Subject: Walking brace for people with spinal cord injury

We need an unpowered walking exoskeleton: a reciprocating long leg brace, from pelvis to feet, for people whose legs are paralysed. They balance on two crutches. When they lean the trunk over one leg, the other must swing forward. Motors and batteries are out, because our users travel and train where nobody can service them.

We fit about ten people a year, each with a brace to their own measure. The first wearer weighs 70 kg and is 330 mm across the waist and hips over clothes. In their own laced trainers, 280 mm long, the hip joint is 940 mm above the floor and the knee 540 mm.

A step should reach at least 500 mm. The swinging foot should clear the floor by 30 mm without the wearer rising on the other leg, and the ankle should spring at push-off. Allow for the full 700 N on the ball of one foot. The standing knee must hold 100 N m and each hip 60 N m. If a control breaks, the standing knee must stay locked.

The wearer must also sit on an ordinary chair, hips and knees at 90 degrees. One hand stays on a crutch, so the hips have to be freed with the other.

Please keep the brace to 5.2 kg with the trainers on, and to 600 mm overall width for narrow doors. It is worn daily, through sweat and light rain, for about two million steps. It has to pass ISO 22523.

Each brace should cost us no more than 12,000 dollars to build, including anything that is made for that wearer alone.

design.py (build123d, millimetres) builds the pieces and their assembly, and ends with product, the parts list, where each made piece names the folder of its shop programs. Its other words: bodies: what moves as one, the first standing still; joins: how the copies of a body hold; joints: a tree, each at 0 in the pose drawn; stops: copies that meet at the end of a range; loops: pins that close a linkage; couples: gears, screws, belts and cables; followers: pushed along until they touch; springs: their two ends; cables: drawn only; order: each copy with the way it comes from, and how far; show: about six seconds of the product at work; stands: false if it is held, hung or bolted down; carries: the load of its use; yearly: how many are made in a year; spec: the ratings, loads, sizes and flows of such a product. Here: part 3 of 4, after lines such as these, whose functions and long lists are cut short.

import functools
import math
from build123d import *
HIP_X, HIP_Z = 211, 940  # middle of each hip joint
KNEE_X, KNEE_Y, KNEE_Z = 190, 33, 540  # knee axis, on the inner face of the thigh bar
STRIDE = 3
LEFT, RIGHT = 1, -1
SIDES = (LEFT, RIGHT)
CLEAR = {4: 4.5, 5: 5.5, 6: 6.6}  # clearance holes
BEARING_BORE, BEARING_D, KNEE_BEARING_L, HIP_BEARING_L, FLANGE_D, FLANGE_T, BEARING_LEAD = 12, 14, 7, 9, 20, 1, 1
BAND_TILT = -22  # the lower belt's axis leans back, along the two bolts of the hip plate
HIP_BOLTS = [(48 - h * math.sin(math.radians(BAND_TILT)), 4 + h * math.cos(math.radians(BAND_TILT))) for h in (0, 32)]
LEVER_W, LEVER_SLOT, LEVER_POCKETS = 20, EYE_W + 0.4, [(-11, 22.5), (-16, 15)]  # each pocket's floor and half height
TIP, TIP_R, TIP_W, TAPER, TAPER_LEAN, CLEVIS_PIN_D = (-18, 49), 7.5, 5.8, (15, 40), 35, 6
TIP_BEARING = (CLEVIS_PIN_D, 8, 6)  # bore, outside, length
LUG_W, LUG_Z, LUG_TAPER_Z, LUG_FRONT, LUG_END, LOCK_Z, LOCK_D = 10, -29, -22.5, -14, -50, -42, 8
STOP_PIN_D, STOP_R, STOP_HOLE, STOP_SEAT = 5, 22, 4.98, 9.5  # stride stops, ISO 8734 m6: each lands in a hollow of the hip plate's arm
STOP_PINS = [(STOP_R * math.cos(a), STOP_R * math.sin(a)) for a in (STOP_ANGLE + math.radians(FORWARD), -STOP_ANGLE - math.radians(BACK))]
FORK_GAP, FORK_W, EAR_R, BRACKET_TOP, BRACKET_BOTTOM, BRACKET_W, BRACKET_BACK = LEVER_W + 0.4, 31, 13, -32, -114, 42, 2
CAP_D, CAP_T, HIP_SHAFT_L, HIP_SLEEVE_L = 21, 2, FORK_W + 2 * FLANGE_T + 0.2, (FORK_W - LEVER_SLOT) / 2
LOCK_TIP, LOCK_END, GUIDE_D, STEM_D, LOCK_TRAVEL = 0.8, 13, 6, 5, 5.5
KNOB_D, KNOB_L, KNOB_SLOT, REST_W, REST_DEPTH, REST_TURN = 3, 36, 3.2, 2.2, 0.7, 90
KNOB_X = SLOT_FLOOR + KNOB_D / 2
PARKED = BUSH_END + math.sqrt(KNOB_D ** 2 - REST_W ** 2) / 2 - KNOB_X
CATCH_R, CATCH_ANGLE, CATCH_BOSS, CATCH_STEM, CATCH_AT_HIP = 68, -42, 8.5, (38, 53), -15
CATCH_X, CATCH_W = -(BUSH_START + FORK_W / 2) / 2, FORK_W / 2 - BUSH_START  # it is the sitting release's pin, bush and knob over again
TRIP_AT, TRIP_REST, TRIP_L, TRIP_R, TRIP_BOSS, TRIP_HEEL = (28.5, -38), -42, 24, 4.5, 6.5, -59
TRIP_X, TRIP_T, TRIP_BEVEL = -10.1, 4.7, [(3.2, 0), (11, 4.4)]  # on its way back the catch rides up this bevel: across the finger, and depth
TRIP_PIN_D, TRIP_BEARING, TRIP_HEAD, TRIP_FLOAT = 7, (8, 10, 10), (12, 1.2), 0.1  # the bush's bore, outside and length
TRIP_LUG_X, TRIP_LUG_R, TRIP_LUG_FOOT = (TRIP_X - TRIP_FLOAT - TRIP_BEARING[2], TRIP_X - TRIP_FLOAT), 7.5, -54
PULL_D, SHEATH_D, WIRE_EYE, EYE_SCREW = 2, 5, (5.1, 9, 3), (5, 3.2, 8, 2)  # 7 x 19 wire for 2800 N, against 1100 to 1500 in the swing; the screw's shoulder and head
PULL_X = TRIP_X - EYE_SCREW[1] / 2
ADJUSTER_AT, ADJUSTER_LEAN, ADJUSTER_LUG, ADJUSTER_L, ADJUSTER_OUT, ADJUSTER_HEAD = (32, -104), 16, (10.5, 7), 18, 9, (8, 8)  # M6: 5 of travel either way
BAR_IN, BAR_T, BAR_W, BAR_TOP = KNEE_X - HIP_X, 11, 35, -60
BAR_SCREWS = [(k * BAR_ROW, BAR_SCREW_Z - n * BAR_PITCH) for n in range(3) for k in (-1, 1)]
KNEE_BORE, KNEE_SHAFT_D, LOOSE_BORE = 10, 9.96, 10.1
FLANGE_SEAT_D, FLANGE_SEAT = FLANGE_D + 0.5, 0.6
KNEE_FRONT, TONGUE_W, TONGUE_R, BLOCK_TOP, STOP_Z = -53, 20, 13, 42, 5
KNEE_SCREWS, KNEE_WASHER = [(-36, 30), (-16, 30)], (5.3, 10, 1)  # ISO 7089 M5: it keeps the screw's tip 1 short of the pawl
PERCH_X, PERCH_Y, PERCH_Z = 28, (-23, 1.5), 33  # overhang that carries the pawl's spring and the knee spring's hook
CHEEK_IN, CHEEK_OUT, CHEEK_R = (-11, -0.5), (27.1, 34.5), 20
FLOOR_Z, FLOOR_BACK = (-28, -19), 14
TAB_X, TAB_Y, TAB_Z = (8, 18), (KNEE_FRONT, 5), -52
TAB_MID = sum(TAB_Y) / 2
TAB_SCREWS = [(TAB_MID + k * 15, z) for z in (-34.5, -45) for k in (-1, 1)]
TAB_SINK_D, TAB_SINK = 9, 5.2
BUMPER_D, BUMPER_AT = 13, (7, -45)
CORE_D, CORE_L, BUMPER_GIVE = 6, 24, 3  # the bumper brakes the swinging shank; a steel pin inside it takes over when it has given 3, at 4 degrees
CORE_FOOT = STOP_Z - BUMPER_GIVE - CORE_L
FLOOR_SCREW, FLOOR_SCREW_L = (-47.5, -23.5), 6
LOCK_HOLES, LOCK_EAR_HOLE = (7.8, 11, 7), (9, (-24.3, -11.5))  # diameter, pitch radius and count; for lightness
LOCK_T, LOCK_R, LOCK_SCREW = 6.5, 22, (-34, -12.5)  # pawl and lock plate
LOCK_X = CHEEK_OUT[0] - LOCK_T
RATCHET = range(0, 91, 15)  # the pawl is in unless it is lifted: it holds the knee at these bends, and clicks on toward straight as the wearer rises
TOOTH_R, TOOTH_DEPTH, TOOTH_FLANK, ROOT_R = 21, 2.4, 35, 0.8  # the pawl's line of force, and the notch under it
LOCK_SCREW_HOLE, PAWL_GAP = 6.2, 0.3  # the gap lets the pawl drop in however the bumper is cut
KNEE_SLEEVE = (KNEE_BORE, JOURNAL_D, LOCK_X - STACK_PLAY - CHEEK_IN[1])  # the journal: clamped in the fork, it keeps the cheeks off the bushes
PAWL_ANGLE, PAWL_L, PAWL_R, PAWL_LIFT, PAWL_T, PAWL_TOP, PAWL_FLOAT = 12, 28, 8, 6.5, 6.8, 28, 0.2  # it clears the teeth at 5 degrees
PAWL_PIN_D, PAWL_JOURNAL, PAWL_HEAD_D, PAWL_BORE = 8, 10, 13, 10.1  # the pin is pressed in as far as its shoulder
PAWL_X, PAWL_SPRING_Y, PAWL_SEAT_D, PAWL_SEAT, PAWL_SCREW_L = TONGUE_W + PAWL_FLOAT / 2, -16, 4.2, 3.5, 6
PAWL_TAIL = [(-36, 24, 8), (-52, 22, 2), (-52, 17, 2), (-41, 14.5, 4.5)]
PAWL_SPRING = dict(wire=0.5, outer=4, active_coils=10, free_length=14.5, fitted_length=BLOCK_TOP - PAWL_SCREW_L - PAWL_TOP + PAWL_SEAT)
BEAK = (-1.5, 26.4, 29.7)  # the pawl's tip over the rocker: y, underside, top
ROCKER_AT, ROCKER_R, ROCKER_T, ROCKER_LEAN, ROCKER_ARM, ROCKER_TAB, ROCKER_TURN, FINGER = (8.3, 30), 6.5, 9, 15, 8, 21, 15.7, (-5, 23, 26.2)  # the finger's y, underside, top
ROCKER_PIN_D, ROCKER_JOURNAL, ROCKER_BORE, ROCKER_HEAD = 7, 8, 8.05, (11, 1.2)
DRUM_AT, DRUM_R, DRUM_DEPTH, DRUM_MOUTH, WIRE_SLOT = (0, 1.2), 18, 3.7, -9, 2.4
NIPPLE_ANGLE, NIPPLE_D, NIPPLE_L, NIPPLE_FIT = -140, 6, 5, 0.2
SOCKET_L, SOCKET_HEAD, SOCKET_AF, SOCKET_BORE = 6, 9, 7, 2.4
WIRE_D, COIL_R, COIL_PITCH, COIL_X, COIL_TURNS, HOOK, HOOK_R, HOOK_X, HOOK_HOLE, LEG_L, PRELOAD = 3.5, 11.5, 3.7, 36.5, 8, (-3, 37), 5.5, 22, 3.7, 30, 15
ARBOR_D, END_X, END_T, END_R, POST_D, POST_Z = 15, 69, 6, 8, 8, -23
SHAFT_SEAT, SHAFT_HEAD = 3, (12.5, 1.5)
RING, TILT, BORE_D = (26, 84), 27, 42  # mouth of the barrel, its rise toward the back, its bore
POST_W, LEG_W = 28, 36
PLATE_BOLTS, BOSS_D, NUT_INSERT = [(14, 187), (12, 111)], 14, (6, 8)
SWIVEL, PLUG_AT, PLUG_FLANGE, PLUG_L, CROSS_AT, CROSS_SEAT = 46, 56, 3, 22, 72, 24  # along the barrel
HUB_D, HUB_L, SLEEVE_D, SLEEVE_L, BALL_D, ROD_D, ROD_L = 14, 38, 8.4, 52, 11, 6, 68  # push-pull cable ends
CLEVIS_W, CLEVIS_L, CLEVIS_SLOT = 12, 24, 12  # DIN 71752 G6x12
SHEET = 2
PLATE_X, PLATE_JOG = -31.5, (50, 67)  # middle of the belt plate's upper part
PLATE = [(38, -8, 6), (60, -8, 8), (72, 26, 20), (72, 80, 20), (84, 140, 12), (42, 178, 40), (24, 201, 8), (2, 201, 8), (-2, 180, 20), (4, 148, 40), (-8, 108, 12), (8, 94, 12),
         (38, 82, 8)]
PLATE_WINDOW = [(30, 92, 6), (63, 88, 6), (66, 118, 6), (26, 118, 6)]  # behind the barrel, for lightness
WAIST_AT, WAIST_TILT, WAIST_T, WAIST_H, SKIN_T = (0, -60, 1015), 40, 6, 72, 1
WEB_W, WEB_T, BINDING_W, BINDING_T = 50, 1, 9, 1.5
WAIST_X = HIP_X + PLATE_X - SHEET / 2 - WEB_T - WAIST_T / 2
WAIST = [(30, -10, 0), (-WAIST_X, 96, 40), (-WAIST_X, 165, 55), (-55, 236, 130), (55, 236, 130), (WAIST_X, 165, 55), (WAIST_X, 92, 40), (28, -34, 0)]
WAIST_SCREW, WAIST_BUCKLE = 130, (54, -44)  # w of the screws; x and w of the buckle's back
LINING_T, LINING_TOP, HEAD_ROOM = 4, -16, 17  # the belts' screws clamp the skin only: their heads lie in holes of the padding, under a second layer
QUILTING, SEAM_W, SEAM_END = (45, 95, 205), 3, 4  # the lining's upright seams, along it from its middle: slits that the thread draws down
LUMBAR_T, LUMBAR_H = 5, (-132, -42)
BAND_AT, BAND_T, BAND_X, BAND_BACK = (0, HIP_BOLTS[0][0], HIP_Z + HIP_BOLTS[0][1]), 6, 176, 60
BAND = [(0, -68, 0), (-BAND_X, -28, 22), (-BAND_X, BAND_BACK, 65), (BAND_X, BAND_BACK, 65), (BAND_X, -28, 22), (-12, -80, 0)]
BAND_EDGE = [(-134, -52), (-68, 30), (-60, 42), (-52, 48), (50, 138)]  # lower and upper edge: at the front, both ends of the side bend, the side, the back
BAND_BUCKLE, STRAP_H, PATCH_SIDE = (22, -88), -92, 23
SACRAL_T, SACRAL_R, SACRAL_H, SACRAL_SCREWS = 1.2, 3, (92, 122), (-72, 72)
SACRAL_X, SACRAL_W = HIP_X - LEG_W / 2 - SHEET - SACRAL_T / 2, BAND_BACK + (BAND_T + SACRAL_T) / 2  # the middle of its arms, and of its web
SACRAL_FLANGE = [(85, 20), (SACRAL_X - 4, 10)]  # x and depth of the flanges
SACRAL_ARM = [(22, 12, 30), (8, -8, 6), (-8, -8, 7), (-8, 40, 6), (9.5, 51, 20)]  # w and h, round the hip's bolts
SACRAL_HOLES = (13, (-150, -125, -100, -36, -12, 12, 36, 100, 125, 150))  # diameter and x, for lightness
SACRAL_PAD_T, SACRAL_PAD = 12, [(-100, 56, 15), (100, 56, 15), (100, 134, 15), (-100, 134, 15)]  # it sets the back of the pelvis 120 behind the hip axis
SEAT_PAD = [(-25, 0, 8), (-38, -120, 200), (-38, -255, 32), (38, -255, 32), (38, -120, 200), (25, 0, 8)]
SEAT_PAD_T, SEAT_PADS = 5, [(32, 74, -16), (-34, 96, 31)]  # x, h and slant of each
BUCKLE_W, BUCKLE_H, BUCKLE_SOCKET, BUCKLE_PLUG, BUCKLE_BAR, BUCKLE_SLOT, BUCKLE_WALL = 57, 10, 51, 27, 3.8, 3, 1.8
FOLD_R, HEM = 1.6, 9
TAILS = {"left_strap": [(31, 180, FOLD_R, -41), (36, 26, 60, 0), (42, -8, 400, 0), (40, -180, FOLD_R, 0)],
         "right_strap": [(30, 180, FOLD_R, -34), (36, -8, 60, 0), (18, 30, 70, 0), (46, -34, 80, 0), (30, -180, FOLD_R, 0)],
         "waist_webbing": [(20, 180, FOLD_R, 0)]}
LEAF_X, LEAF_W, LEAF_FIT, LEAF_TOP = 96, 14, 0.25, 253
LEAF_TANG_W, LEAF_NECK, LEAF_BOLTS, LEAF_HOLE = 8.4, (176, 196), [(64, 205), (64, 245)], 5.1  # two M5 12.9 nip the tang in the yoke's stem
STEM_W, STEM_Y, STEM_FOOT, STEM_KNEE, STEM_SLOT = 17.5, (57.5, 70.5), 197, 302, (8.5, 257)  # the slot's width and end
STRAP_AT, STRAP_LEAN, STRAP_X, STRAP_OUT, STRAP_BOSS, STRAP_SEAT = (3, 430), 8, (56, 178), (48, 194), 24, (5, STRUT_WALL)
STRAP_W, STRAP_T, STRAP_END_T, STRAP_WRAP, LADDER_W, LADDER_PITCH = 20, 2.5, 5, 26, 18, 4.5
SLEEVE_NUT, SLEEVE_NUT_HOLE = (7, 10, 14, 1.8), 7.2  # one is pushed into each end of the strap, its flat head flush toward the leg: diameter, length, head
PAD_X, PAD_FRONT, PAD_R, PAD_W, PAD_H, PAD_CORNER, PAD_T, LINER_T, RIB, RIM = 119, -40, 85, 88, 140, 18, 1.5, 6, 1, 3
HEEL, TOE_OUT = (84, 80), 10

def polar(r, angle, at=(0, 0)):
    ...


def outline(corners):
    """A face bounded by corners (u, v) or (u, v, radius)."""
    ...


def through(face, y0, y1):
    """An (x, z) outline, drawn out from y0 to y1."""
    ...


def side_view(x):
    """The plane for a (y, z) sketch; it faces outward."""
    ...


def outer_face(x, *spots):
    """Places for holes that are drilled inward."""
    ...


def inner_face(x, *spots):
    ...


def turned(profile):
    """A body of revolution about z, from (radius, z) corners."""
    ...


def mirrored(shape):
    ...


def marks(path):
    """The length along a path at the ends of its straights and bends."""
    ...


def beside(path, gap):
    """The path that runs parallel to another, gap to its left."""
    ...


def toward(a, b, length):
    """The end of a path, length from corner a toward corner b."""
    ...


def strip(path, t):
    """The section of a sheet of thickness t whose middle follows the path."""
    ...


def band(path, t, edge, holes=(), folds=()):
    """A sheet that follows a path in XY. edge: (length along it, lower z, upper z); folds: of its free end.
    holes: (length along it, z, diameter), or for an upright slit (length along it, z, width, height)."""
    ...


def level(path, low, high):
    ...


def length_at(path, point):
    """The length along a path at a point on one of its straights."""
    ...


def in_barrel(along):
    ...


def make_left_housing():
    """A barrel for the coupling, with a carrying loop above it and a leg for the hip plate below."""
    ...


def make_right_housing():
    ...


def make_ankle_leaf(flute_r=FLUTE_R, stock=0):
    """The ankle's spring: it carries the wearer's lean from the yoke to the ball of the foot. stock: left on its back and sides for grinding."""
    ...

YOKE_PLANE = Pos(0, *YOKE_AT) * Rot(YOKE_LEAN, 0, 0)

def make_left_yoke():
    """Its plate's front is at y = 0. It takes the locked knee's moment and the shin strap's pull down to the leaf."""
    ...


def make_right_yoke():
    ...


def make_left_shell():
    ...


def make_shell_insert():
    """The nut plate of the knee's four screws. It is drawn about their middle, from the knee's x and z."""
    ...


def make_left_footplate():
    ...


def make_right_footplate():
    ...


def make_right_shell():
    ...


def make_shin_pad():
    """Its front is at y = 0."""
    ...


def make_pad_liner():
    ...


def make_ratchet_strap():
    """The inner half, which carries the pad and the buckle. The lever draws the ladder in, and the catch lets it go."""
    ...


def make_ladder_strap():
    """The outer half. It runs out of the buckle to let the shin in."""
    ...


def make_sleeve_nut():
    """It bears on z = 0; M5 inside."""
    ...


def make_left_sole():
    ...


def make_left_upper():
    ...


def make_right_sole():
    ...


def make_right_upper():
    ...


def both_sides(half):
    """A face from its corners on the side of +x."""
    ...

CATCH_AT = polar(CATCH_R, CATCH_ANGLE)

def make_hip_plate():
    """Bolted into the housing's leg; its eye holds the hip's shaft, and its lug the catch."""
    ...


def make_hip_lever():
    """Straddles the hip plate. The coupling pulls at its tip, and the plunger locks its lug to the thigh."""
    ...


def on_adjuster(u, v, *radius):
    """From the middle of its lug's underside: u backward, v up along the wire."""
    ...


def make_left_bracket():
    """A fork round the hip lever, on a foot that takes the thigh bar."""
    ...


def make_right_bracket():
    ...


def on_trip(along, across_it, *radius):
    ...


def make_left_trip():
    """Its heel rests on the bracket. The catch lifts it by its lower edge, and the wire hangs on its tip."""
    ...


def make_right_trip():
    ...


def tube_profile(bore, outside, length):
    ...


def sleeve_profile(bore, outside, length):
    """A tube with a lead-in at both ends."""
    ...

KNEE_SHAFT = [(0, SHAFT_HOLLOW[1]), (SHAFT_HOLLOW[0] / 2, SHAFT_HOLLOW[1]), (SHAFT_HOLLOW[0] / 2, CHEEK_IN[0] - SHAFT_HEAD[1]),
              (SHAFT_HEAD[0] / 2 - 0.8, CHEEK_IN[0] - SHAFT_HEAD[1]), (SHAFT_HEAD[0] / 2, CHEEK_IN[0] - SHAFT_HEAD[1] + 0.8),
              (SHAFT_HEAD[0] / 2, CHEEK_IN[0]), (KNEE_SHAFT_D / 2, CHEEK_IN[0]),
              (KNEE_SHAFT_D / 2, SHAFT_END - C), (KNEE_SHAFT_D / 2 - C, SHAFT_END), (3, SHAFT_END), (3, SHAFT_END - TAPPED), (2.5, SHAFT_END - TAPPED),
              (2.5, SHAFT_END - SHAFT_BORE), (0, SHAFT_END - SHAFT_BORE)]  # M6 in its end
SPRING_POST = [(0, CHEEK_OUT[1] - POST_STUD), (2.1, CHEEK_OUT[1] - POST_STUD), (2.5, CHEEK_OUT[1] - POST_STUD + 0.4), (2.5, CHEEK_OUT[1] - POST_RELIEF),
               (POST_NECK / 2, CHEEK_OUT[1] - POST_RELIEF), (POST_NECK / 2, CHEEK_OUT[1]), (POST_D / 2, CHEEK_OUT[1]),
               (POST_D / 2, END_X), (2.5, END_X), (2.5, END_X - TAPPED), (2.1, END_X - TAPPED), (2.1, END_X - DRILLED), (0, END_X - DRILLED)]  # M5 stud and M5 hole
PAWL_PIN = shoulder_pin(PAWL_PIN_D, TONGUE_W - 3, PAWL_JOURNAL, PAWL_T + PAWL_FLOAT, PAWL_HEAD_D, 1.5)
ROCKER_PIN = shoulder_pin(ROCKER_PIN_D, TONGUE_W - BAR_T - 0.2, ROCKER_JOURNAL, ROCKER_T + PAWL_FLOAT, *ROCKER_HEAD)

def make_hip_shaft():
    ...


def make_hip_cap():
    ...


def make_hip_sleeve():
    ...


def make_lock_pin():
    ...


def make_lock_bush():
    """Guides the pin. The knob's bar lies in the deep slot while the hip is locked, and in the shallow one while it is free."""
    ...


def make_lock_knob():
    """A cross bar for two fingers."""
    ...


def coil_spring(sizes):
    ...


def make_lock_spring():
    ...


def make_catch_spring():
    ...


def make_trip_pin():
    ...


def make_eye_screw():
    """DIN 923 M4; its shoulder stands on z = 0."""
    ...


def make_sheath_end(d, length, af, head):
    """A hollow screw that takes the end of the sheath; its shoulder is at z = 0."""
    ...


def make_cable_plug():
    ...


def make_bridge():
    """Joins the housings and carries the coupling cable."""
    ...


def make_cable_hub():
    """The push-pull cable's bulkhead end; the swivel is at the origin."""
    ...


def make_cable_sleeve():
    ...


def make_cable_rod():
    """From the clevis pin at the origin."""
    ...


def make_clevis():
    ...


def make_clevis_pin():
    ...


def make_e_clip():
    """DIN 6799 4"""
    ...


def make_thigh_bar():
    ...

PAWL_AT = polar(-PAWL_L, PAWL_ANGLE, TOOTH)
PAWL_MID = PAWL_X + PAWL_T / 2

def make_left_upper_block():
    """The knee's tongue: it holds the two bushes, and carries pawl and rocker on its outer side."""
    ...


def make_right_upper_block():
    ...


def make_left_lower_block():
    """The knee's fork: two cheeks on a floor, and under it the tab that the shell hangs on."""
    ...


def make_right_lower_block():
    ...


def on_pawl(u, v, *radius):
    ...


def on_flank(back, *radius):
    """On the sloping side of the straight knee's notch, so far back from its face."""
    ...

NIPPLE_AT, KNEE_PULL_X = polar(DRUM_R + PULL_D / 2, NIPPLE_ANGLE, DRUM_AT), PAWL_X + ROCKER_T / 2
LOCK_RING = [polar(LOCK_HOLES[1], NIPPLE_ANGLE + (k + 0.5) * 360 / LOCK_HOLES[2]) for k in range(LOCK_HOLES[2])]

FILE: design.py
@functools.cache
def make_left_lock_plate():
    """The pawl butts against its teeth. Its outer side is cut back to a drum for the trip's wire."""
    floor, off_drum = FLOOR_Z[1], polar(DRUM_R, PAWL_ANGLE, DRUM_AT)
    with BuildPart() as plate:
        with BuildSketch(Plane.YZ):
            Circle(LOCK_R)
            add(outline([(0, floor), (0, 16), (LOCK_SCREW[0] + 6, LOCK_SCREW[1] + 6, 8), (LOCK_SCREW[0] - 6, LOCK_SCREW[1] + 6, 5), (LOCK_SCREW[0] - 6, floor, 2)]))
            add(outline([(-30, floor), (-30, -40), (30, -40), (30, floor)]), mode=Mode.SUBTRACT)
            for bend in RATCHET:
                add(outline([on_pawl(PAWL_L, 3), on_flank(0, ROOT_R), on_flank(5.2), on_pawl(PAWL_L - 5.2, 3)]), rotation=-bend, mode=Mode.SUBTRACT)
            Circle(KNEE_BORE / 2, mode=Mode.SUBTRACT)
            for d, *spots in [(LOCK_HOLES[0], *LOCK_RING), LOCK_EAR_HOLE, (6, LOCK_SCREW)]:  # the last is M6
                with Locations(*spots):
                    Circle(d / 2, mode=Mode.SUBTRACT)
        extrude(amount=LOCK_T)
        with BuildSketch(side_view(LOCK_T)):
            with Locations(DRUM_AT):
                Circle(DRUM_R + WIRE_SLOT)
            add(outline([DRUM_AT, polar(40, NIPPLE_ANGLE, DRUM_AT), (0, -40)]), mode=Mode.INTERSECT)
            add(outline([(DRUM_MOUTH, -30), (30, -30), (30, 30), polar(25, PAWL_ANGLE + 90, off_drum), off_drum, (DRUM_MOUTH, 0)]))
            with Locations(DRUM_AT):
                Circle(DRUM_R, mode=Mode.SUBTRACT)
        extrude(amount=-DRUM_DEPTH, mode=Mode.SUBTRACT)
        with Locations(*outer_face(LOCK_T, NIPPLE_AT)):
            Hole((NIPPLE_D + NIPPLE_FIT) / 2, NIPPLE_L + NIPPLE_FIT)
    return plate.part


def make_right_lock_plate():
    return mirrored(make_left_lock_plate())


def make_pawl():
    """A finger on its tail frees the knee too."""
    nose, (tip, under, top) = PAWL_L - PAWL_GAP, BEAK
    with BuildPart() as pawl:
        with BuildSketch(Plane.YZ):
            add(outline([on_flank(PAWL_GAP, ROOT_R + 0.1), on_pawl(nose, 1.5), (FINGER[0] - 2, under, 1.7), (tip, under, 0.5), (tip, top, 0.5), (-9, top, 3), (-12.5, PAWL_TOP, 3),
                         (-24, PAWL_TOP, 6), *PAWL_TAIL, on_pawl(-PAWL_R, -PAWL_R, PAWL_R - 1), on_pawl(6, -PAWL_R, 6), on_pawl(14, -3.2, 10), on_flank(5.6, 2.1)]))
        extrude(amount=PAWL_T)
        with Locations(*outer_face(0, PAWL_AT)):
            Hole(PAWL_BORE / 2)
        with Locations((PAWL_T / 2, PAWL_SPRING_Y, PAWL_TOP)):
            Hole(PAWL_SEAT_D / 2, PAWL_SEAT)
    return pawl.part


def make_pawl_pin():
    return turned(PAWL_PIN)


def make_pawl_spring():
    return coil_spring(PAWL_SPRING)


def on_rocker(u, v, *radius):
    return *polar(v, ROCKER_LEAN + 90, polar(u, ROCKER_LEAN, ROCKER_AT)), *radius


SOCKET_SEAT = Location((0, *on_rocker(ROCKER_ARM, ROCKER_R)), (ROCKER_LEAN, 0, 0))


def make_rocker():
    """The sheath bears on its back, and its finger lifts the pawl. The seated wearer presses its tab to bend the knee."""
    (tip, under, top), rest, arm = FINGER, PERCH_Y[1], ROCKER_ARM + 4.5
    corner = (rest - ROCKER_AT[0] + ROCKER_R * math.sin(math.radians(ROCKER_LEAN))) / math.cos(math.radians(ROCKER_LEAN))
    with BuildPart() as rocker:
        with BuildSketch(Plane.YZ):
            add(outline([(tip, top, 1.5), (tip, under, 1.5), (ROCKER_AT[0] + 6, under + 0.5, ROCKER_R), on_rocker(arm, -3, 2), on_rocker(arm, ROCKER_R - 2.5, 1.7),
                         on_rocker(ROCKER_TAB, ROCKER_R - 2, 0.8), on_rocker(ROCKER_TAB, ROCKER_R, 0.8), on_rocker(corner, ROCKER_R, 0.5), (rest, top, 1.7)]))
        extrude(amount=ROCKER_T)
        with Locations(*outer_face(0, ROCKER_AT)):
            Hole(ROCKER_BORE / 2)
        with Locations(Pos(ROCKER_T / 2, 0, 0) * SOCKET_SEAT):  # M5
            Hole(2.5)
    return rocker.part


def make_rocker_pin():
    return turned(ROCKER_PIN)


def make_knee_shaft():
    return turned(KNEE_SHAFT)


def make_knee_sleeve():
    return turned(sleeve_profile(*KNEE_SLEEVE))


ARBOR = LOOSE_BORE, ARBOR_D, END_X - CHEEK_OUT[1]


def make_arbor():
    return turned(tube_profile(*ARBOR))


def make_spring_post():
    return turned(SPRING_POST)


def make_end_plate():
    with BuildPart() as plate:
        with BuildSketch(Plane.YZ):
            with Locations((0, POST_Z / 2)):
                SlotCenterToCenter(-POST_Z, 2 * END_R, rotation=90)
        extrude(amount=END_T)
        with Locations(*inner_face(0, (0, 0))):
            CounterBoreHole(CLEAR[6] / 2, LOOSE_BORE / 2, SHAFT_SEAT)
        with Locations(*inner_face(0, (0, POST_Z))):
            Hole(CLEAR[5] / 2)
    return plate.part


# The spring's wire leaves the coil at these angles about the knee axis: to the hook, and to the leg that bears on the post.
COIL_FROM = math.degrees(math.atan2(HOOK[1], HOOK[0]) + math.acos(COIL_R / math.hypot(*HOOK)))
COIL_TO = 270 - math.degrees(math.acos((COIL_R + (POST_D + WIRE_D) / 2) / -POST_Z))
COIL_ANGLE = 360 * COIL_TURNS + COIL_TO - COIL_FROM


def spring_corners():
    """The hook's tip, its corner, both ends of the coil, and the leg's tip."""
    start, end = Vector(COIL_X, *polar(COIL_R, COIL_FROM)), Vector(COIL_X + COIL_PITCH * COIL_ANGLE / 360, *polar(COIL_R, COIL_TO))
    return Vector(HOOK_X, *HOOK), Vector(COIL_X, *HOOK), start, end, end + Vector(0, *polar(LEG_L, COIL_TO + 90))


@functools.cache
def make_left_knee_spring():
    """Straightens the knee: bending it winds the coil tighter."""
    tip, corner, start, end, leg = spring_corners()
    with BuildPart() as spring:
        with BuildLine() as hook:
            FilletPolyline(tip, corner, start, radius=HOOK_R)
        with BuildSketch(Plane(tip, z_dir=(1, 0, 0))):
            Circle(WIRE_D / 2)
        sweep(path=hook.line)
        for k in range(COIL_TURNS + 1):  # one turn at a time
            angle = min(360, COIL_ANGLE - 360 * k)
            coil = Plane((COIL_X + k * COIL_PITCH, 0, 0), x_dir=(0, *polar(1, COIL_FROM)), z_dir=(1, 0, 0)) * Edge.make_helix(COIL_PITCH, COIL_PITCH * angle / 360, COIL_R)
            add(Solid.sweep(Face(Wire.make_circle(WIRE_D / 2, Plane(coil @ 0, x_dir=(0, *polar(1, COIL_FROM)), z_dir=(0, *polar(1, COIL_FROM + 90))))), Wire([coil]),
                            is_frenet=True))
        add(Solid.make_cylinder(WIRE_D / 2, LEG_L, Plane(end, x_dir=(0, *polar(1, COIL_TO)), z_dir=leg - end)))
    return spring.part


def make_right_knee_spring():
    return mirrored(make_left_knee_spring())


BUMPER_L = STOP_Z - FLOOR_Z[1]


def make_bumper():
    """The knee's extension stop, Shore 55 D."""
    with BuildPart() as bumper:
        Cylinder(BUMPER_D / 2, BUMPER_L, align=(Align.CENTER, Align.CENTER, Align.MIN))
        Hole(CORE_D / 2)
    return bumper.part


# ---------------------------------------------------------------- belt plates and belts
PLATE_PATH = [(-LEG_W / 2 - SHEET / 2, -20, 0), (-LEG_W / 2 - SHEET / 2, PLATE_JOG[0], 3 * SHEET), (PLATE_X, PLATE_JOG[1], 3 * SHEET), (PLATE_X, 220, 0)]
WAIST_PLANE = Pos(*WAIST_AT) * Rot(WAIST_TILT, 0, 0)
BAND_PLANE = Pos(*BAND_AT) * Rot(BAND_TILT, 0, 0)
BELT_BOLT = tuple((WAIST_PLANE * Pos(0, WAIST_SCREW, -WAIST_H / 2)).position - Vector(0, 0, HIP_Z))[1:]


@functools.cache
def make_left_belt_plate():
    with BuildPart() as plate:
        with BuildSketch(Plane.XZ):
            add(strip(PLATE_PATH, SHEET))
        extrude(amount=100, both=True)
        with BuildSketch(Plane.YZ):
            add(outline(PLATE))
            add(outline(PLATE_WINDOW), mode=Mode.SUBTRACT)
        extrude(amount=-40, mode=Mode.INTERSECT)
        with Locations(*outer_face(0, *HIP_BOLTS, *PLATE_BOLTS, BELT_BOLT)):
            Hole(CLEAR[5] / 2)
    return plate.part


def make_right_belt_plate():
    return mirrored(make_left_belt_plate())


def at_buckle(x, w, way, slot, corners):
    """A strap's corners at a buckle whose back is at (x, w). They are given outward from its outer slot, and forward from its back."""
    return [(x + way * (slot + u), w - v, radius) for u, v, radius in corners]


SOCKET_SLOT, PLUG_SLOT = (reach - BUCKLE_BAR - BUCKLE_SLOT / 2 for reach in (BUCKLE_SOCKET, BUCKLE_PLUG))
SLOT_PITCH = BUCKLE_BAR + BUCKLE_SLOT
SEWN = [(14, 1, 6), (0, 1, FOLD_R), (0, BUCKLE_H - 1, FOLD_R), (14, BUCKLE_H - 1, FOLD_R), (14, 2.2, 0)]  # round the end bar, and sewn down on itself
# The ladder lock: round the middle bar and back under the end bar, which nips it. A pull on the free end draws the belt tight.
LOCKED = [(14, -0.5, 6), (-SLOT_PITCH, -0.5, FOLD_R), (-SLOT_PITCH, BUCKLE_H - 0.8, FOLD_R), (0, BUCKLE_H - 0.8, FOLD_R), (0, 1, FOLD_R)]


def bands():
    """Every piece that is cut flat and follows a path: its path, thickness, edges, holes and folds."""
    out = {}
    screws = lambda path, x, d: [(length_at(path, (k * x, WAIST_SCREW)), -WAIST_H / 2, d) for k in SIDES]
    for name, gap, t, d in (("waist_belt", (WAIST_T - SKIN_T) / 2, SKIN_T, CLEAR[5]), ("waist_padding", -SKIN_T / 2, WAIST_T - SKIN_T, HEAD_ROOM)):
        path = beside(WAIST, gap)
        out[name] = path, t, level(path, -WAIST_H, 0), screws(path, WAIST_X + gap, d)
    outer = beside(WAIST, (WAIST_T + WEB_T) / 2)
    web = [*at_buckle(*WAIST_BUCKLE, -1, SOCKET_SLOT, SEWN)[::-1], (*toward(outer[0], outer[1], 116)[:2], 40), *outer[1:-1], (*toward(outer[-1], outer[-2], 108)[:2], 30),
           *at_buckle(*WAIST_BUCKLE, 1, PLUG_SLOT, LOCKED)]
    far, near, _ = beside(web[-len(LOCKED) - 1:][:3], LOCKED[-1][1] - LOCKED[0][1])  # the free end lies back along the belt
    web += [near, toward(near, far, 35)]
    out["waist_webbing"] = web, WEB_T, level(web, (-WAIST_H - WEB_W) / 2, (WEB_W - WAIST_H) / 2), screws(web, outer[1][0] * -1, CLEAR[5]), TAILS["waist_webbing"]
    binding = beside(WAIST, (WAIST_T + BINDING_T) / 2)
    binding[0] = toward(binding[0], binding[1], 14)
    out["waist_binding"] = binding, BINDING_T, level(binding, -BINDING_W, 0), []
    inner = beside(WAIST, -(WAIST_T + LINING_T) / 2)
    lining = [toward(inner[1], inner[0], 50), *inner[1:-1], toward(inner[-2], inner[-1], 50)]
    seams = [(marks(lining)[-1] / 2 + k * s, (LINING_TOP - WAIST_H) / 2, SEAM_W, WAIST_H + LINING_TOP - 2 * SEAM_END) for s in QUILTING for k in SIDES]
    out["waist_lining"] = lining, LINING_T, level(lining, -WAIST_H, LINING_TOP), seams
    inner = beside(WAIST, -(WAIST_T + LUMBAR_T) / 2 - LINING_T)
    lumbar = [toward(inner[2], inner[3], 40), inner[3], inner[4], toward(inner[5], inner[4], 40)]
    m, (low, high) = marks(lumbar), LUMBAR_H
    out["lumbar_pad"] = lumbar, LUMBAR_T, [(s, low + a, high - b) for s, (a, b) in zip(m, [(34, 22), (12, 8), (0, 0), (0, 0), (12, 8), (34, 22)])], []
    back = lambda path, d: [(length_at(path, (x, path[len(path) // 2][1])), sum(SACRAL_H) / 2, d) for x in SACRAL_SCREWS]
    for name, gap, t, d in (("pelvic_band", (BAND_T - SKIN_T) / 2, SKIN_T, CLEAR[5]), ("pelvic_padding", -SKIN_T / 2, BAND_T - SKIN_T, HEAD_ROOM)):
        path = beside(BAND, gap)
        out[name] = path, t, [(s, *row) for s, row in zip(marks(path), [*BAND_EDGE, *BAND_EDGE[::-1]])], back(path, d)
    for name, end, way, slot, leaves in (("right", 0, -1, SOCKET_SLOT, [(8, 1, FOLD_R), (8, 5, 0)]), ("left", -1, 1, PLUG_SLOT, [(2.5, 1, 0)])):
        face = beside(BAND, (BAND_T + WEB_T) / 2)
        tip, corner = face[end], face[1 if end == 0 else -2]
        path = [toward(corner, tip, 60), (*toward(corner, tip, 108)[:2], 25), *at_buckle(*BAND_BUCKLE, way, slot, LOCKED + leaves)]
        m = marks(path)
        edge = [(s, STRAP_H - WEB_W / 2 + up, STRAP_H + WEB_W / 2 + up) for s, up in [(0, 46), (m[1], 17), (m[2], 14), (m[3], 0), (m[-1], 0)]]
        out[name + "_strap"] = path, WEB_T, edge, [], TAILS[name + "_strap"]
        face = beside(BAND, (BAND_T + BINDING_T) / 2)
        tip, corner, side = (face[0], face[1], face[2]) if end == 0 else (face[-1], face[-2], face[-3])
        path = [toward(corner, tip, 58), corner, toward(corner, side, PATCH_SIDE)]
        lean = [(b - a) * 42 / (marks(BAND)[1]) for a, b in zip(BAND_EDGE[1], BAND_EDGE[0])]
        out[name + "_patch"] = path, BINDING_T, [(s, *row) for s, row in zip(marks(path), [[e + d for e, d in zip(BAND_EDGE[1], lean)], *BAND_EDGE[1:4]])], []
    return out


BANDS = bands()


def make_waist_belt():
    return band(*BANDS["waist_belt"])


def make_waist_padding():
    return band(*BANDS["waist_padding"])


def make_waist_webbing():
    return band(*BANDS["waist_webbing"])


def make_waist_binding():
    return band(*BANDS["waist_binding"])


def make_waist_lining():
    return band(*BANDS["waist_lining"])


def make_lumbar_pad():
    return band(*BANDS["lumbar_pad"])


def make_pelvic_band():
    return band(*BANDS["pelvic_band"])


def make_pelvic_padding():
    return band(*BANDS["pelvic_padding"])


def make_left_strap():
    return band(*BANDS["left_strap"])


def make_right_strap():
    return band(*BANDS["right_strap"])


def make_left_patch():
    return band(*BANDS["left_patch"])


def make_right_patch():
    return band(*BANDS["right_patch"])


SACRAL_WEB = SACRAL_H[0] + SACRAL_R + SACRAL_T, SACRAL_H[1] - SACRAL_R - SACRAL_T  # its flat, between the bends
SACRAL_SIDE = [(SACRAL_W - 8, SACRAL_WEB[0], 3), *SACRAL_ARM, (SACRAL_W - 22, SACRAL_WEB[1], 15)]
SACRAL_BOLTS = [(0, 0), (0, math.dist(*HIP_BOLTS))]


def make_sacral_band():
    bend, front, middle = SACRAL_R + SACRAL_T / 2, SACRAL_W - SACRAL_T / 2, sum(SACRAL_H) / 2
    low, high = SACRAL_H[0] + SACRAL_T / 2, SACRAL_H[1] - SACRAL_T / 2
    with BuildPart() as channel_part:
        with BuildSketch(Plane.YZ):
            add(strip([(front + 30, low, 0), (SACRAL_W, low, bend), (SACRAL_W, high, bend), (front + 30, high, 0)], SACRAL_T))
        extrude(amount=SACRAL_X, both=True)
        with BuildSketch():
            add(both_sides([(SACRAL_FLANGE[-1][0], 0), *((x, front + depth) for x, depth in SACRAL_FLANGE[::-1])]))
        extrude(amount=SACRAL_H[1], mode=Mode.INTERSECT)
    with BuildPart() as sacral:
        with BuildSketch():
            add(strip([(SACRAL_X, -20, 0), (SACRAL_X, SACRAL_W, bend), (-SACRAL_X, SACRAL_W, bend), (-SACRAL_X, -20, 0)], SACRAL_T))
        extrude(amount=SACRAL_H[1], both=True)
        with BuildSketch(Plane.YZ):
            add(outline([(SACRAL_W + 5, SACRAL_WEB[0]), *SACRAL_SIDE, (SACRAL_W + 5, SACRAL_WEB[1])]))
        extrude(amount=HIP_X, both=True, mode=Mode.INTERSECT)
        add(channel_part.part)
        with Locations(*outer_face(0, *SACRAL_BOLTS)):
            Hole(CLEAR[5] / 2, HIP_X)
        with Locations(*inner_face(0, *SACRAL_BOLTS)):
            Hole(CLEAR[5] / 2, HIP_X)
        for d, spots in ((CLEAR[5], SACRAL_SCREWS), SACRAL_HOLES):
            with Locations(*(Location((x, front, middle), (90, 0, 0)) for x in spots)):
                Hole(d / 2, SACRAL_T)
    return sacral.part


def make_sacral_pad():
    with BuildPart() as pad:
        with BuildSketch():
            add(outline(SACRAL_PAD))
        extrude(amount=SACRAL_PAD_T)
    return pad.part


def make_seat_pad():
    with BuildPart() as pad:
        with BuildSketch():
            add(outline(SEAT_PAD))
        extrude(amount=SEAT_PAD_T)
    return pad.part


# ---------------------------------------------------------------- bought: buckles, bearings, screws
def buckle_side(length):
    """A buckle half seen from its side: it thins toward the strap."""
    return through(outline([(0, 0), (0, BUCKLE_H), (length - math.copysign(20, length), BUCKLE_H), (length, 0.72 * BUCKLE_H), (length, 0.28 * BUCKLE_H),
                            (length - math.copysign(20, length), 0)]), -BUCKLE_W, BUCKLE_W)


def make_buckle_socket():
    with BuildPart() as socket:
        with BuildSketch():
            with Locations((-BUCKLE_SOCKET / 2, 0)):
                RectangleRounded(BUCKLE_SOCKET, BUCKLE_W, 5)
            with Locations(*[(-22, k * BUCKLE_W * 0.62) for k in SIDES]):  # bays where fingers reach the prongs
                Ellipse(12, 15, mode=Mode.SUBTRACT)
            with Locations((-SOCKET_SLOT, 0), (SLOT_PITCH - SOCKET_SLOT, 0)):
                Rectangle(BUCKLE_SLOT, WEB_W + 1, mode=Mode.SUBTRACT)
        extrude(amount=BUCKLE_H)
        add(buckle_side(-BUCKLE_SOCKET), mode=Mode.INTERSECT)
        with Locations((-18, 0, BUCKLE_H / 2)):
            Box(36, 48, BUCKLE_H - 2 * BUCKLE_WALL, mode=Mode.SUBTRACT)
        with Locations((-21.5, 0, BUCKLE_H / 2)):
            Box(25, BUCKLE_W + 1, BUCKLE_H - 2 * BUCKLE_WALL, mode=Mode.SUBTRACT)
    return socket.part


def make_buckle_plug():
    with BuildPart() as plug:
        with BuildSketch():
            add(outline([(0.1, -BUCKLE_W / 2), (BUCKLE_PLUG, -BUCKLE_W / 2, 5), (BUCKLE_PLUG, BUCKLE_W / 2, 5), (0.1, BUCKLE_W / 2)]))
            with Locations((PLUG_SLOT, 0), (PLUG_SLOT - SLOT_PITCH, 0)):
                Rectangle(BUCKLE_SLOT, WEB_W + 1, mode=Mode.SUBTRACT)
        extrude(amount=BUCKLE_H)
        add(buckle_side(BUCKLE_PLUG), mode=Mode.INTERSECT)
        with BuildSketch(Plane.XY.offset(BUCKLE_WALL + 0.2)):
            for k in SIDES:  # prongs, each with a shoulder behind the socket's mouth
                add(outline([(1, k * 19), (1, k * 23.8), (-9.2, k * 23.8), (-9.2, k * 28), (-22, k * 27, 20), (-35, k * 14), (-35, k * 10), (-22, k * 19, 15)]))
            with Locations((-14, 0)):
                Rectangle(30, 7)
        extrude(amount=BUCKLE_H - 2 * BUCKLE_WALL - 0.4)
    return plug.part


def make_flanged_bush(length):
    """It seats on z = 0."""
    bore, outside, end = BEARING_BORE / 2, BEARING_D / 2, FLANGE_T - length
    return turned([(bore, end), (outside - 0.2, end), (outside, end + 0.6), (outside, 0), (FLANGE_D / 2, 0), (FLANGE_D / 2, FLANGE_T), (bore, FLANGE_T, 0.9)])


def hex_socket(af, top, depth):
    return Solid.extrude(outline([polar(af / math.sqrt(3), k * 60) for k in range(6)]).moved(Pos(0, 0, top)), (0, 0, -depth))


def shank(d, length):
    return [(0, -length), (0.4 * d, -length), (d / 2, 0.1 * d - length), (d / 2, 0)]


def make_button_screw(d, length):
    """ISO 7380"""
    head, high, af = {4: (7.6, 2.2, 2.5), 5: (9.5, 2.75, 3), 6: (10.5, 3.3, 4)}[d]
    with BuildPart() as screw:
        add(turned([*shank(d, length), (head / 2, 0), (head / 2, 0.15 * high), (0.4 * head, 0.8 * high, 0.3 * head), (0.62 * af, high), (0, high)]))
        add(hex_socket(af, high, 0.6 * high), mode=Mode.SUBTRACT)
    return screw.part


def make_cap_screw(d, length):
    """ISO 4762"""
    head, af = {5: (8.5, 4), 6: (10, 5)}[d]
    with BuildPart() as screw:
        add(turned([*shank(d, length), (head / 2, 0), (head / 2, 0.9 * d), (head / 2 - 0.1 * d, d), (0, d)]))
        add(hex_socket(af, d, 0.55 * d), mode=Mode.SUBTRACT)
    return screw.part


def make_set_screw(d, length):
    with BuildPart() as screw:
        add(turned([*shank(d, length), (0, 0)]))
        add(hex_socket(d / 2, 0, 3.5), mode=Mode.SUBTRACT)
    return screw.part


def make_nut(d, af, high, collar=0):
    with BuildPart() as nut:
        add(hex_socket(af, high, high))
        add(turned([(d / 2, 0), (af / 2, 0), (0.58 * af, 0.04 * af), (0.58 * af, high - 0.04 * af), (af / 2, high), (d / 2, high)]), mode=Mode.INTERSECT)
        if collar:
            add(turned([(d / 2, high), (0.47 * af, high), (0.4 * af, high + collar), (d / 2, high + collar)]))
    return nut.part


def make_dome_nut():
    """DIN 1587 M5"""
    with BuildPart() as nut:
        add(make_nut(5, 8, 4))
        add(turned([(2.5, 4), (3.8, 4), (3.8, 10, 3.7), (0, 10), (0, 7.5), (2.5, 7.5)]))
    return nut.part


def make_dowel(d, length):
    return turned([(0, 0), (d / 2 - 0.5, 0), (d / 2, 0.5), (d / 2, length - 0.5), (d / 2 - 0.5, length), (0, length)])


# ---------------------------------------------------------------- places
NAME = {LEFT: "Left", RIGHT: "Right"}
OUT = {LEFT: Rot(0, 90, 0), RIGHT: Rot(0, -90, 0)}  # turns a piece's z axis outward


def pelvis(side):
    return Pos(side * HIP_X, 0, HIP_Z)


def thigh(side):
    return pelvis(side) * Rot(side * STRIDE, 0, 0)


def leg(side):
    return thigh(side) * Pos(-side * HIP_X, 0, -HIP_Z)


def knee(side):
    return leg(side) * Pos(side * KNEE_X, KNEE_Y, KNEE_Z)


def pad(side):
    return leg(side) * Pos(side * PAD_X, *STRAP_AT) * Rot(-STRAP_LEAN, 0, 0) * Pos(0, PAD_FRONT, 0)

def shoe(side):
    return leg(side) * Pos(side * HEEL[0], HEEL[1], 0) * Rot(0, 0, side * TOE_OUT)


def axial(frame, x, spots=((0, 0),), way=1):
    """Places on both sides for a round piece whose z axis points outward (way 1) or inward (way -1)."""
    return [frame(s) * Pos(s * x, *at) * OUT[s * way] for s in SIDES for at in spots]


def flat(frame, x, thick):
    """Places on both sides for a plate that is the same either way round."""
    return [frame(s) * Pos(s * (x + thick / 2) - thick / 2, 0, 0) for s in SIDES]


def point(place, x=0, y=0, z=0):
    return [round(v, 4) for v in (place * Pos(x, y, z)).position]


def heading(place, x=0, y=0, z=0):
    return [round(v, 6) for v in (place * Pos(x, y, z)).position - place.position]


def barrel(side, along):
    return pelvis(side) * Pos(0, *in_barrel(along)) * Rot(TILT - 90, 0, 0)


def rod(side):
    """At the clevis pin, with z toward the swivel."""
    a, b = Vector(point(thigh(side), 0, *TIP)), barrel(side, SWIVEL).position
    return Pos(a) * Rot(math.degrees(math.atan2(b.Z - a.Z, b.Y - a.Y)) - 90, 0, 0)


def sleeve(side):
    return Location(barrel(side, SWIVEL).position, rod(side).orientation) * Rot(180, 0, 0)


def plunger(side):
    return thigh(side) * Pos(0, 0, LOCK_Z) * OUT[side]


def catch(side):
    """As the plunger, with its deep slot upright."""
    return pelvis(side) * Pos(side * CATCH_X, *CATCH_AT) * OUT[side] * Rot(0, 0, REST_TURN)


def adjuster(side):
    """On its lug's underside, with z away from the trip."""
    return thigh(side) * Pos(side * PULL_X, *on_adjuster(0, 0)) * Rot(180 - ADJUSTER_LEAN, 0, 0)


def socket_seat(side):
    return knee(side) * Pos(side * KNEE_PULL_X, 0, 0) * SOCKET_SEAT


BRIDGE_PLACE = Pos(0, *in_barrel(PLUG_AT + PLUG_FLANGE)) * Pos(0, 0, HIP_Z) * Rot(TILT, 0, 0)
BUCKLES = [WAIST_PLANE * Pos(*WAIST_BUCKLE, -WAIST_H / 2) * Rot(90, 0, 0), BAND_PLANE * Pos(*BAND_BUCKLE, STRAP_H) * Rot(90, 0, 0)]
BELT_IN = PLATE_X - SHEET / 2 - WEB_T - SKIN_T
WASHER = (5.3, 15, 1)  # ISO 7093 M5
BACK_SCREWS = [BAND_PLANE * Pos(x, BAND_BACK + BAND_T / 2 - SKIN_T, sum(SACRAL_H) / 2) * Rot(90, 0, 0) for x in SACRAL_SCREWS]
STRAP_NUT_X = [x + way * (STRAP_END_T - SLEEVE_NUT[3]) for x, way in zip(STRAP_X, (1, -1))]
PADDING_FACE = BAND_BACK - BAND_T / 2
TRIP_TIP, HOUSING_IN = on_trip(TRIP_L, 0), -LEG_W / 2 - SHEET - SACRAL_T
PLUNGERS = [at(s) for at in (plunger, catch) for s in SIDES]
LOCK_PINS = PLUNGERS[:2] + [at * Pos(0, 0, PARKED) * Rot(0, 0, REST_TURN) for at in PLUNGERS[2:]]

if __name__ == "__main__":
    hip_plate, lever, bar, pawl = make_hip_plate(), make_hip_lever(), make_thigh_bar(), make_pawl()
    end_plate, insert, shin_pad, liner, ratchet = make_end_plate(), make_shell_insert(), make_shin_pad(), make_pad_liner(), make_ratchet_strap()
    seat_pad, binding, socket, plug = make_seat_pad(), make_waist_binding(), make_buckle_socket(), make_buckle_plug()
    lock_nut, thin_nut, washer, small_washer = make_nut(5, 8, 4.7, 1.5), make_nut(6, 10, 3), turned(tube_profile(*WASHER)), turned(tube_profile(*KNEE_WASHER))

    def each(piece, places):
        return [place * piece for place in places]

    assembly = Compound(children=[
        BRIDGE_PLACE * make_bridge(),  # Bridge-1
        pelvis(LEFT) * make_left_housing(),  # Left housing-1
        pelvis(RIGHT) * make_right_housing(),  # Right housing-1
        *each(make_cable_plug(), [barrel(s, PLUG_AT) for s in SIDES]),  # Cable plug
        *each(make_button_screw(5, 16), axial(pelvis, CROSS_SEAT, [in_barrel(CROSS_AT)]) + axial(pelvis, -CROSS_SEAT, [in_barrel(CROSS_AT)], -1)),  # Bridge screw
        *each(make_cable_hub(), [barrel(s, SWIVEL) for s in SIDES]),  # Cable hub
        *each(make_nut(HUB_D, 19, 5), [barrel(s, PLUG_AT - 5) for s in SIDES]),  # Hub nut
        *each(make_cable_sleeve(), [sleeve(s) for s in SIDES]),  # Cable sleeve
        *each(make_cable_rod(), [rod(s) for s in SIDES]),  # Cable rod
        *each(thin_nut, [rod(s) * Pos(0, 0, CLEVIS_L) for s in SIDES]),  # Rod nut
        *each(make_clevis(), [rod(s) for s in SIDES]),  # Clevis
        *each(make_clevis_pin(), axial(rod, CLEVIS_W / 2)),  # Clevis pin
        *each(make_e_clip(), axial(rod, -CLEVIS_W / 2 - 0.825)),  # Clevis clip
        *each(hip_plate, [pelvis(s) for s in SIDES]),  # Hip plate
        *each(make_hip_sleeve(), axial(thigh, LEVER_SLOT / 2) + axial(thigh, -LEVER_SLOT / 2, way=-1)),  # Hip sleeve
        *each(make_flanged_bush(HIP_BEARING_L), axial(thigh, FORK_W / 2) + axial(thigh, -FORK_W / 2, way=-1)),  # Hip bearing
        *each(lever, [thigh(s) for s in SIDES]),  # Hip lever
        *each(turned(tube_profile(*TIP_BEARING)), axial(thigh, -TIP_BEARING[2] / 2, [TIP])),  # Clevis bearing
        *each(make_dowel(STOP_PIN_D, LEVER_W), axial(thigh, -LEVER_W / 2, STOP_PINS)),  # Stop pin
        thigh(LEFT) * make_left_bracket(),  # Left bracket-1
        thigh(RIGHT) * make_right_bracket(),  # Right bracket-1
        *each(make_hip_shaft(), [pelvis(s) * Pos(-HIP_SHAFT_L / 2, 0, 0) * OUT[LEFT] for s in SIDES]),  # Hip shaft
        *each(make_hip_cap(), axial(pelvis, HIP_SHAFT_L / 2) + axial(pelvis, -HIP_SHAFT_L / 2, way=-1)),  # Hip cap
        *each(make_button_screw(6, 12), axial(pelvis, HIP_SHAFT_L / 2 + CAP_T) + axial(pelvis, -HIP_SHAFT_L / 2 - CAP_T, way=-1)),  # Hip screw
        *each(make_lock_pin(), LOCK_PINS),  # Lock pin
        *each(make_lock_spring(), [at * Pos(0, 0, LOCK_END) for at in LOCK_PINS[:2]]),  # Lock spring
        *each(make_catch_spring(), [at * Pos(0, 0, LOCK_END) for at in LOCK_PINS[2:]]),  # Catch spring
        *each(make_lock_bush(), PLUNGERS),  # Lock bush
        *each(make_lock_knob(), [at * Pos(0, 0, KNOB_X) * Rot(90, 0, 0) for at in LOCK_PINS]),  # Lock knob
        thigh(LEFT) * Pos(TRIP_X, 0, 0) * make_left_trip(),  # Left trip-1
        thigh(RIGHT) * Pos(-TRIP_X, 0, 0) * make_right_trip(),  # Right trip-1
        *each(turned(tube_profile(*TRIP_BEARING)), axial(thigh, TRIP_LUG_X[0], [TRIP_AT])),  # Trip bearing
        *each(make_trip_pin(), axial(thigh, TRIP_X, [TRIP_AT], -1)),  # Trip pin
        *each(turned(tube_profile(*WIRE_EYE)), axial(thigh, PULL_X - WIRE_EYE[2] / 2, [TRIP_TIP])),  # Wire eye
        *each(make_eye_screw(), axial(thigh, TRIP_X, [TRIP_TIP], -1)),  # Eye screw
        *each(make_sheath_end(6, ADJUSTER_L, *ADJUSTER_HEAD), [adjuster(s) * Pos(0, 0, ADJUSTER_OUT) for s in SIDES]),  # Adjuster
        *each(thin_nut, [adjuster(s) for s in SIDES]),  # Adjuster nut
        *each(bar, flat(thigh, BAR_IN, BAR_T)),  # Thigh bar
        *each(make_button_screw(4, 20), axial(thigh, BAR_IN, BAR_SCREWS, -1)),  # Bar screw
        *each(small_washer, axial(knee, 0, KNEE_SCREWS, -1)),  # Knee washer
        *each(make_button_screw(5, 20), axial(knee, -KNEE_WASHER[2], KNEE_SCREWS, -1)),  # Knee screw
        knee(LEFT) * make_left_upper_block(),  # Left upper block-1
        knee(RIGHT) * make_right_upper_block(),  # Right upper block-1
        *each(make_flanged_bush(KNEE_BEARING_L), axial(knee, TONGUE_W - FLANGE_SEAT) + axial(knee, FLANGE_SEAT, way=-1)),  # Knee bearing
        *each(make_knee_sleeve(), axial(knee, CHEEK_IN[1])),  # Knee sleeve
        *each(pawl, flat(knee, PAWL_X, PAWL_T)),  # Pawl
        *each(make_pawl_pin(), axial(knee, TONGUE_W, [PAWL_AT])),  # Pawl pin
        *each(make_pawl_spring(), [knee(s) * Pos(s * PAWL_MID, PAWL_SPRING_Y, PAWL_TOP - PAWL_SEAT) for s in SIDES]),  # Pawl spring
        *each(make_set_screw(5, PAWL_SCREW_L), [knee(s) * Pos(s * PAWL_MID, PAWL_SPRING_Y, BLOCK_TOP) for s in SIDES]),  # Pawl screw
        knee(LEFT) * make_left_lower_block(),  # Left lower block-1
        knee(RIGHT) * make_right_lower_block(),  # Right lower block-1
        knee(LEFT) * Pos(LOCK_X, 0, 0) * make_left_lock_plate(),  # Left lock plate-1
        knee(RIGHT) * Pos(-LOCK_X, 0, 0) * make_right_lock_plate(),  # Right lock plate-1
        *each(make_rocker(), flat(knee, PAWL_X, ROCKER_T)),  # Rocker
        *each(make_rocker_pin(), axial(knee, TONGUE_W, [ROCKER_AT])),  # Rocker pin
        *each(make_sheath_end(5, SOCKET_L, SOCKET_AF, SOCKET_HEAD), [socket_seat(s) for s in SIDES]),  # Sheath socket
        *each(make_dowel(NIPPLE_D, NIPPLE_L), axial(knee, CHEEK_OUT[0] - NIPPLE_FIT / 2, [NIPPLE_AT], -1)),  # Wire nipple
        *each(make_button_screw(6, 14), axial(knee, CHEEK_OUT[1], [LOCK_SCREW])),  # Lock plate screw
        *each(make_cap_screw(5, FLOOR_SCREW_L), axial(knee, CHEEK_OUT[1], [FLOOR_SCREW])),  # Floor screw
        *each(make_set_screw(6, 10), axial(knee, CHEEK_IN[0], [PAWL_AT], -1)),  # Cheek plug
        *each(make_bumper(), [knee(s) * Pos(s * BUMPER_AT[0], BUMPER_AT[1], FLOOR_Z[1]) for s in SIDES]),  # Bumper
        *each(make_dowel(CORE_D, CORE_L), [knee(s) * Pos(s * BUMPER_AT[0], BUMPER_AT[1], CORE_FOOT) for s in SIDES]),  # Bumper pin
        *each(make_knee_shaft(), axial(knee, 0)),  # Knee shaft
        *each(make_arbor(), axial(knee, CHEEK_OUT[1])),  # Arbor
        knee(LEFT) * make_left_knee_spring(),  # Left knee spring-1
        knee(RIGHT) * make_right_knee_spring(),  # Right knee spring-1
        *each(make_spring_post(), axial(knee, 0, [(0, POST_Z)])),  # Spring post
        *each(end_plate, [knee(s) * Pos(s * END_X, 0, 0) * Rot(0, 0, 90 - 90 * s) for s in SIDES]),  # End plate
        *each(make_cap_screw(6, 12), axial(knee, END_X + END_T)),  # Shaft screw
        *each(make_cap_screw(5, 12), axial(knee, END_X + END_T, [(0, POST_Z)])),  # Post screw
        *each(insert, [knee(s) * Pos(0, TAB_MID, 0) * Rot(0, 0, 90 - 90 * s) for s in SIDES]),  # Shell insert
        *each(make_cap_screw(5, 20), axial(knee, TAB_X[1] - TAB_SINK, TAB_SCREWS)),  # Tab screw
        leg(LEFT) * make_left_shell(),  # Left shell-1
        leg(RIGHT) * make_right_shell(),  # Right shell-1
        leg(LEFT) * make_left_footplate(),  # Left footplate-1
        leg(RIGHT) * make_right_footplate(),  # Right footplate-1
        leg(LEFT) * YOKE_PLANE * make_left_yoke(),  # Left yoke-1
        leg(RIGHT) * YOKE_PLANE * make_right_yoke(),  # Right yoke-1
        *each(make_ankle_leaf(), [leg(s) * Pos(s * LEAF_X, 0, 0) for s in SIDES]),  # Ankle leaf
        *each(make_cap_screw(5, 25), axial(leg, LEAF_X - STEM_W / 2, LEAF_BOLTS, -1)),  # Leaf bolt
        *each(lock_nut, axial(leg, LEAF_X + STEM_W / 2, LEAF_BOLTS)),  # Leaf nut
        *each(shin_pad, [pad(s) for s in SIDES]),  # Shin pad
        *each(liner, [pad(s) for s in SIDES]),  # Pad liner
        *each(ratchet, [pad(s) * Rot(0, 90 - 90 * s, 0) for s in SIDES]),  # Ratchet strap
        *each(make_ladder_strap(), [pad(s) * Rot(0, 90 - 90 * s, 0) for s in SIDES]),  # Ladder strap
        *each(make_cap_screw(5, 8), axial(leg, STRAP_OUT[0], [STRAP_AT], -1)),  # Inner strap screw
        *each(make_cap_screw(5, 16), axial(leg, STRAP_OUT[1], [STRAP_AT])),  # Outer strap screw
        *each(make_sleeve_nut(), axial(leg, STRAP_NUT_X[0], [STRAP_AT]) + axial(leg, STRAP_NUT_X[1], [STRAP_AT], -1)),  # Strap nut
        shoe(LEFT) * make_left_sole(),  # Left sole-1
        shoe(LEFT) * make_left_upper(),  # Left upper-1
        shoe(RIGHT) * make_right_sole(),  # Right sole-1
        shoe(RIGHT) * make_right_upper(),  # Right upper-1
        pelvis(LEFT) * make_left_belt_plate(),  # Left belt plate-1
        pelvis(RIGHT) * make_right_belt_plate(),  # Right belt plate-1
        BAND_PLANE * make_sacral_band(),  # Sacral band-1
        *each(small_washer, axial(pelvis, LEG_W / 2, HIP_BOLTS)),  # Housing washer
        *each(make_cap_screw(5, 45), axial(pelvis, LEG_W / 2 + KNEE_WASHER[2], HIP_BOLTS)),  # Housing bolt
        *each(make_dome_nut(), axial(pelvis, HOUSING_IN, HIP_BOLTS, -1)),  # Housing nut
        *each(turned([(2.5, 0), (3, 0), (3, -NUT_INSERT[1]), (2.5, -NUT_INSERT[1])]), axial(pelvis, PLATE_X + SHEET / 2, PLATE_BOLTS, -1)),  # Nut insert
        *each(make_cap_screw(5, 10), axial(pelvis, PLATE_X - SHEET / 2, PLATE_BOLTS[:1], -1)),  # Top screw
        *each(make_button_screw(5, 12), axial(pelvis, PLATE_X - SHEET / 2 - WASHER[2], PLATE_BOLTS[1:], -1)),  # Plate screw
        *each(washer, axial(pelvis, PLATE_X - SHEET / 2, PLATE_BOLTS[1:], -1) + axial(pelvis, BELT_IN, [BELT_BOLT], -1) + BACK_SCREWS),  # Large washer
        *each(make_button_screw(5, 12), axial(pelvis, BELT_IN - WASHER[2], [BELT_BOLT], -1)),  # Belt screw
        *each(lock_nut, axial(pelvis, PLATE_X + SHEET / 2, [BELT_BOLT])),  # Belt nut
        *each(make_button_screw(5, 12), [at * Pos(0, 0, WASHER[2]) for at in BACK_SCREWS]),  # Band screw
        *each(lock_nut, [at * Pos(0, 0, -SKIN_T - SACRAL_T) * Rot(180, 0, 0) for at in BACK_SCREWS]),  # Band nut
        WAIST_PLANE * make_waist_belt(),  # Waist belt-1
        WAIST_PLANE * make_waist_padding(),  # Waist padding-1
        WAIST_PLANE * make_waist_webbing(),  # Waist webbing-1
        *each(binding, [WAIST_PLANE * Pos(0, 0, h) for h in (0, BINDING_W - WAIST_H)]),  # Waist binding
        WAIST_PLANE * make_waist_lining(),  # Waist lining-1
        WAIST_PLANE * make_lumbar_pad(),  # Lumbar pad-1
        BAND_PLANE * make_pelvic_band(),  # Pelvic band-1
        BAND_PLANE * make_pelvic_padding(),  # Pelvic padding-1
        BAND_PLANE * make_left_patch(),  # Left patch-1
        BAND_PLANE * make_right_patch(),  # Right patch-1
        BAND_PLANE * make_left_strap(),  # Left strap-1
        BAND_PLANE * make_right_strap(),  # Right strap-1
        BAND_PLANE * Pos(0, PADDING_FACE, 0) * Rot(90, 0, 0) * make_sacral_pad(),  # Sacral pad-1
        *each(seat_pad, [BAND_PLANE * Pos(x, PADDING_FACE - SACRAL_PAD_T - k * SEAT_PAD_T, h) * Rot(90, 0, slant) for k, (x, h, slant) in enumerate(SEAT_PADS)]),  # Seat pad
        *each(socket, BUCKLES),  # Buckle socket
        *each(plug, BUCKLES),  # Buckle plug
    ])


# ---------------------------------------------------------------- the product
def of(side, name, count=1):
    """One side's copies of a piece that both sides have, count to a side."""
    return [f"{name}-{k + 1 + count * (side == RIGHT)}" for k in range(count)]


def paired(side, name):
    """One side's two copies of a piece that is listed left, right, left, right."""
    return [f"{name}-{k + (side == RIGHT)}" for k in (1, 3)]


def one(side, name):
    return of(side, name)[0]


def own(side, name):
    return f"{NAME[side]} {name}-1"


def part(side, name):
    return f"{NAME[side].lower()} {name}"


def made(material, finish, *names, **more):
    return {name: {"folder": name.lower().replace(" ", "_"), "material": material, "finish": finish, **more} for name in names}


def both(name):
    return [f"{NAME[s]} {name}" for s in SIDES]


def thread(d, pitch, start, end, male=False):
    return {"male": male, "d": d, "pitch": pitch, "from": [0, 0, start], "to": [0, 0, end]}


def put(copies, way, travel=40):
    return {"put": copies if isinstance(copies, list) else [copies], "from": list(way), "travel": travel}


def laid(how, *copies):
    """Belts are wrapped round the frame, and straps threaded through their buckles."""
    return [{"put": [copy], "in_place": how} for copy in copies]


def left_hip(side, angle):
    """The left hip's setting when one side's thigh stands so far forward. What one of the coupling's rods gives, the other takes."""
    swivel, tip = Vector(*in_barrel(SWIVEL)), Vector(*TIP)
    rod_length = lambda forward: (swivel - tip.rotate(Axis.Z, -forward)).length
    if side == RIGHT:
        length = rod_length(STRIDE) + rod_length(-STRIDE) - rod_length(angle)
        angle = tip.get_angle(swivel) - math.degrees(math.acos((tip.length ** 2 + swivel.length ** 2 - length ** 2) / (2 * tip.length * swivel.length)))
    return round(angle + STRIDE, 2)


def trip_turn(hip):
    """How far the catch has lifted the trip: first by its edge, then by its round tip."""
    way, touch = Vector(*polar(CATCH_R, CATCH_ANGLE + hip)) - Vector(*TRIP_AT), TRIP_R + LOCK_D / 2
    far = way.length
    lead = math.asin(touch / far) if far < math.hypot(TRIP_L, touch) else math.acos((far ** 2 + TRIP_L ** 2 - touch ** 2) / (2 * far * TRIP_L))
    return round(math.degrees(math.atan2(way.Y, way.X) + lead) - TRIP_REST, 1)


ALLOY, STAINLESS, STEEL, BRIGHT, CARBON, CLOTH = "aluminium 7075-T6", "stainless steel 303", "alloy steel 42CrMo4", "#dfe1e5 aluminium", "#26272a plastic", "#1d1e20 fabric"
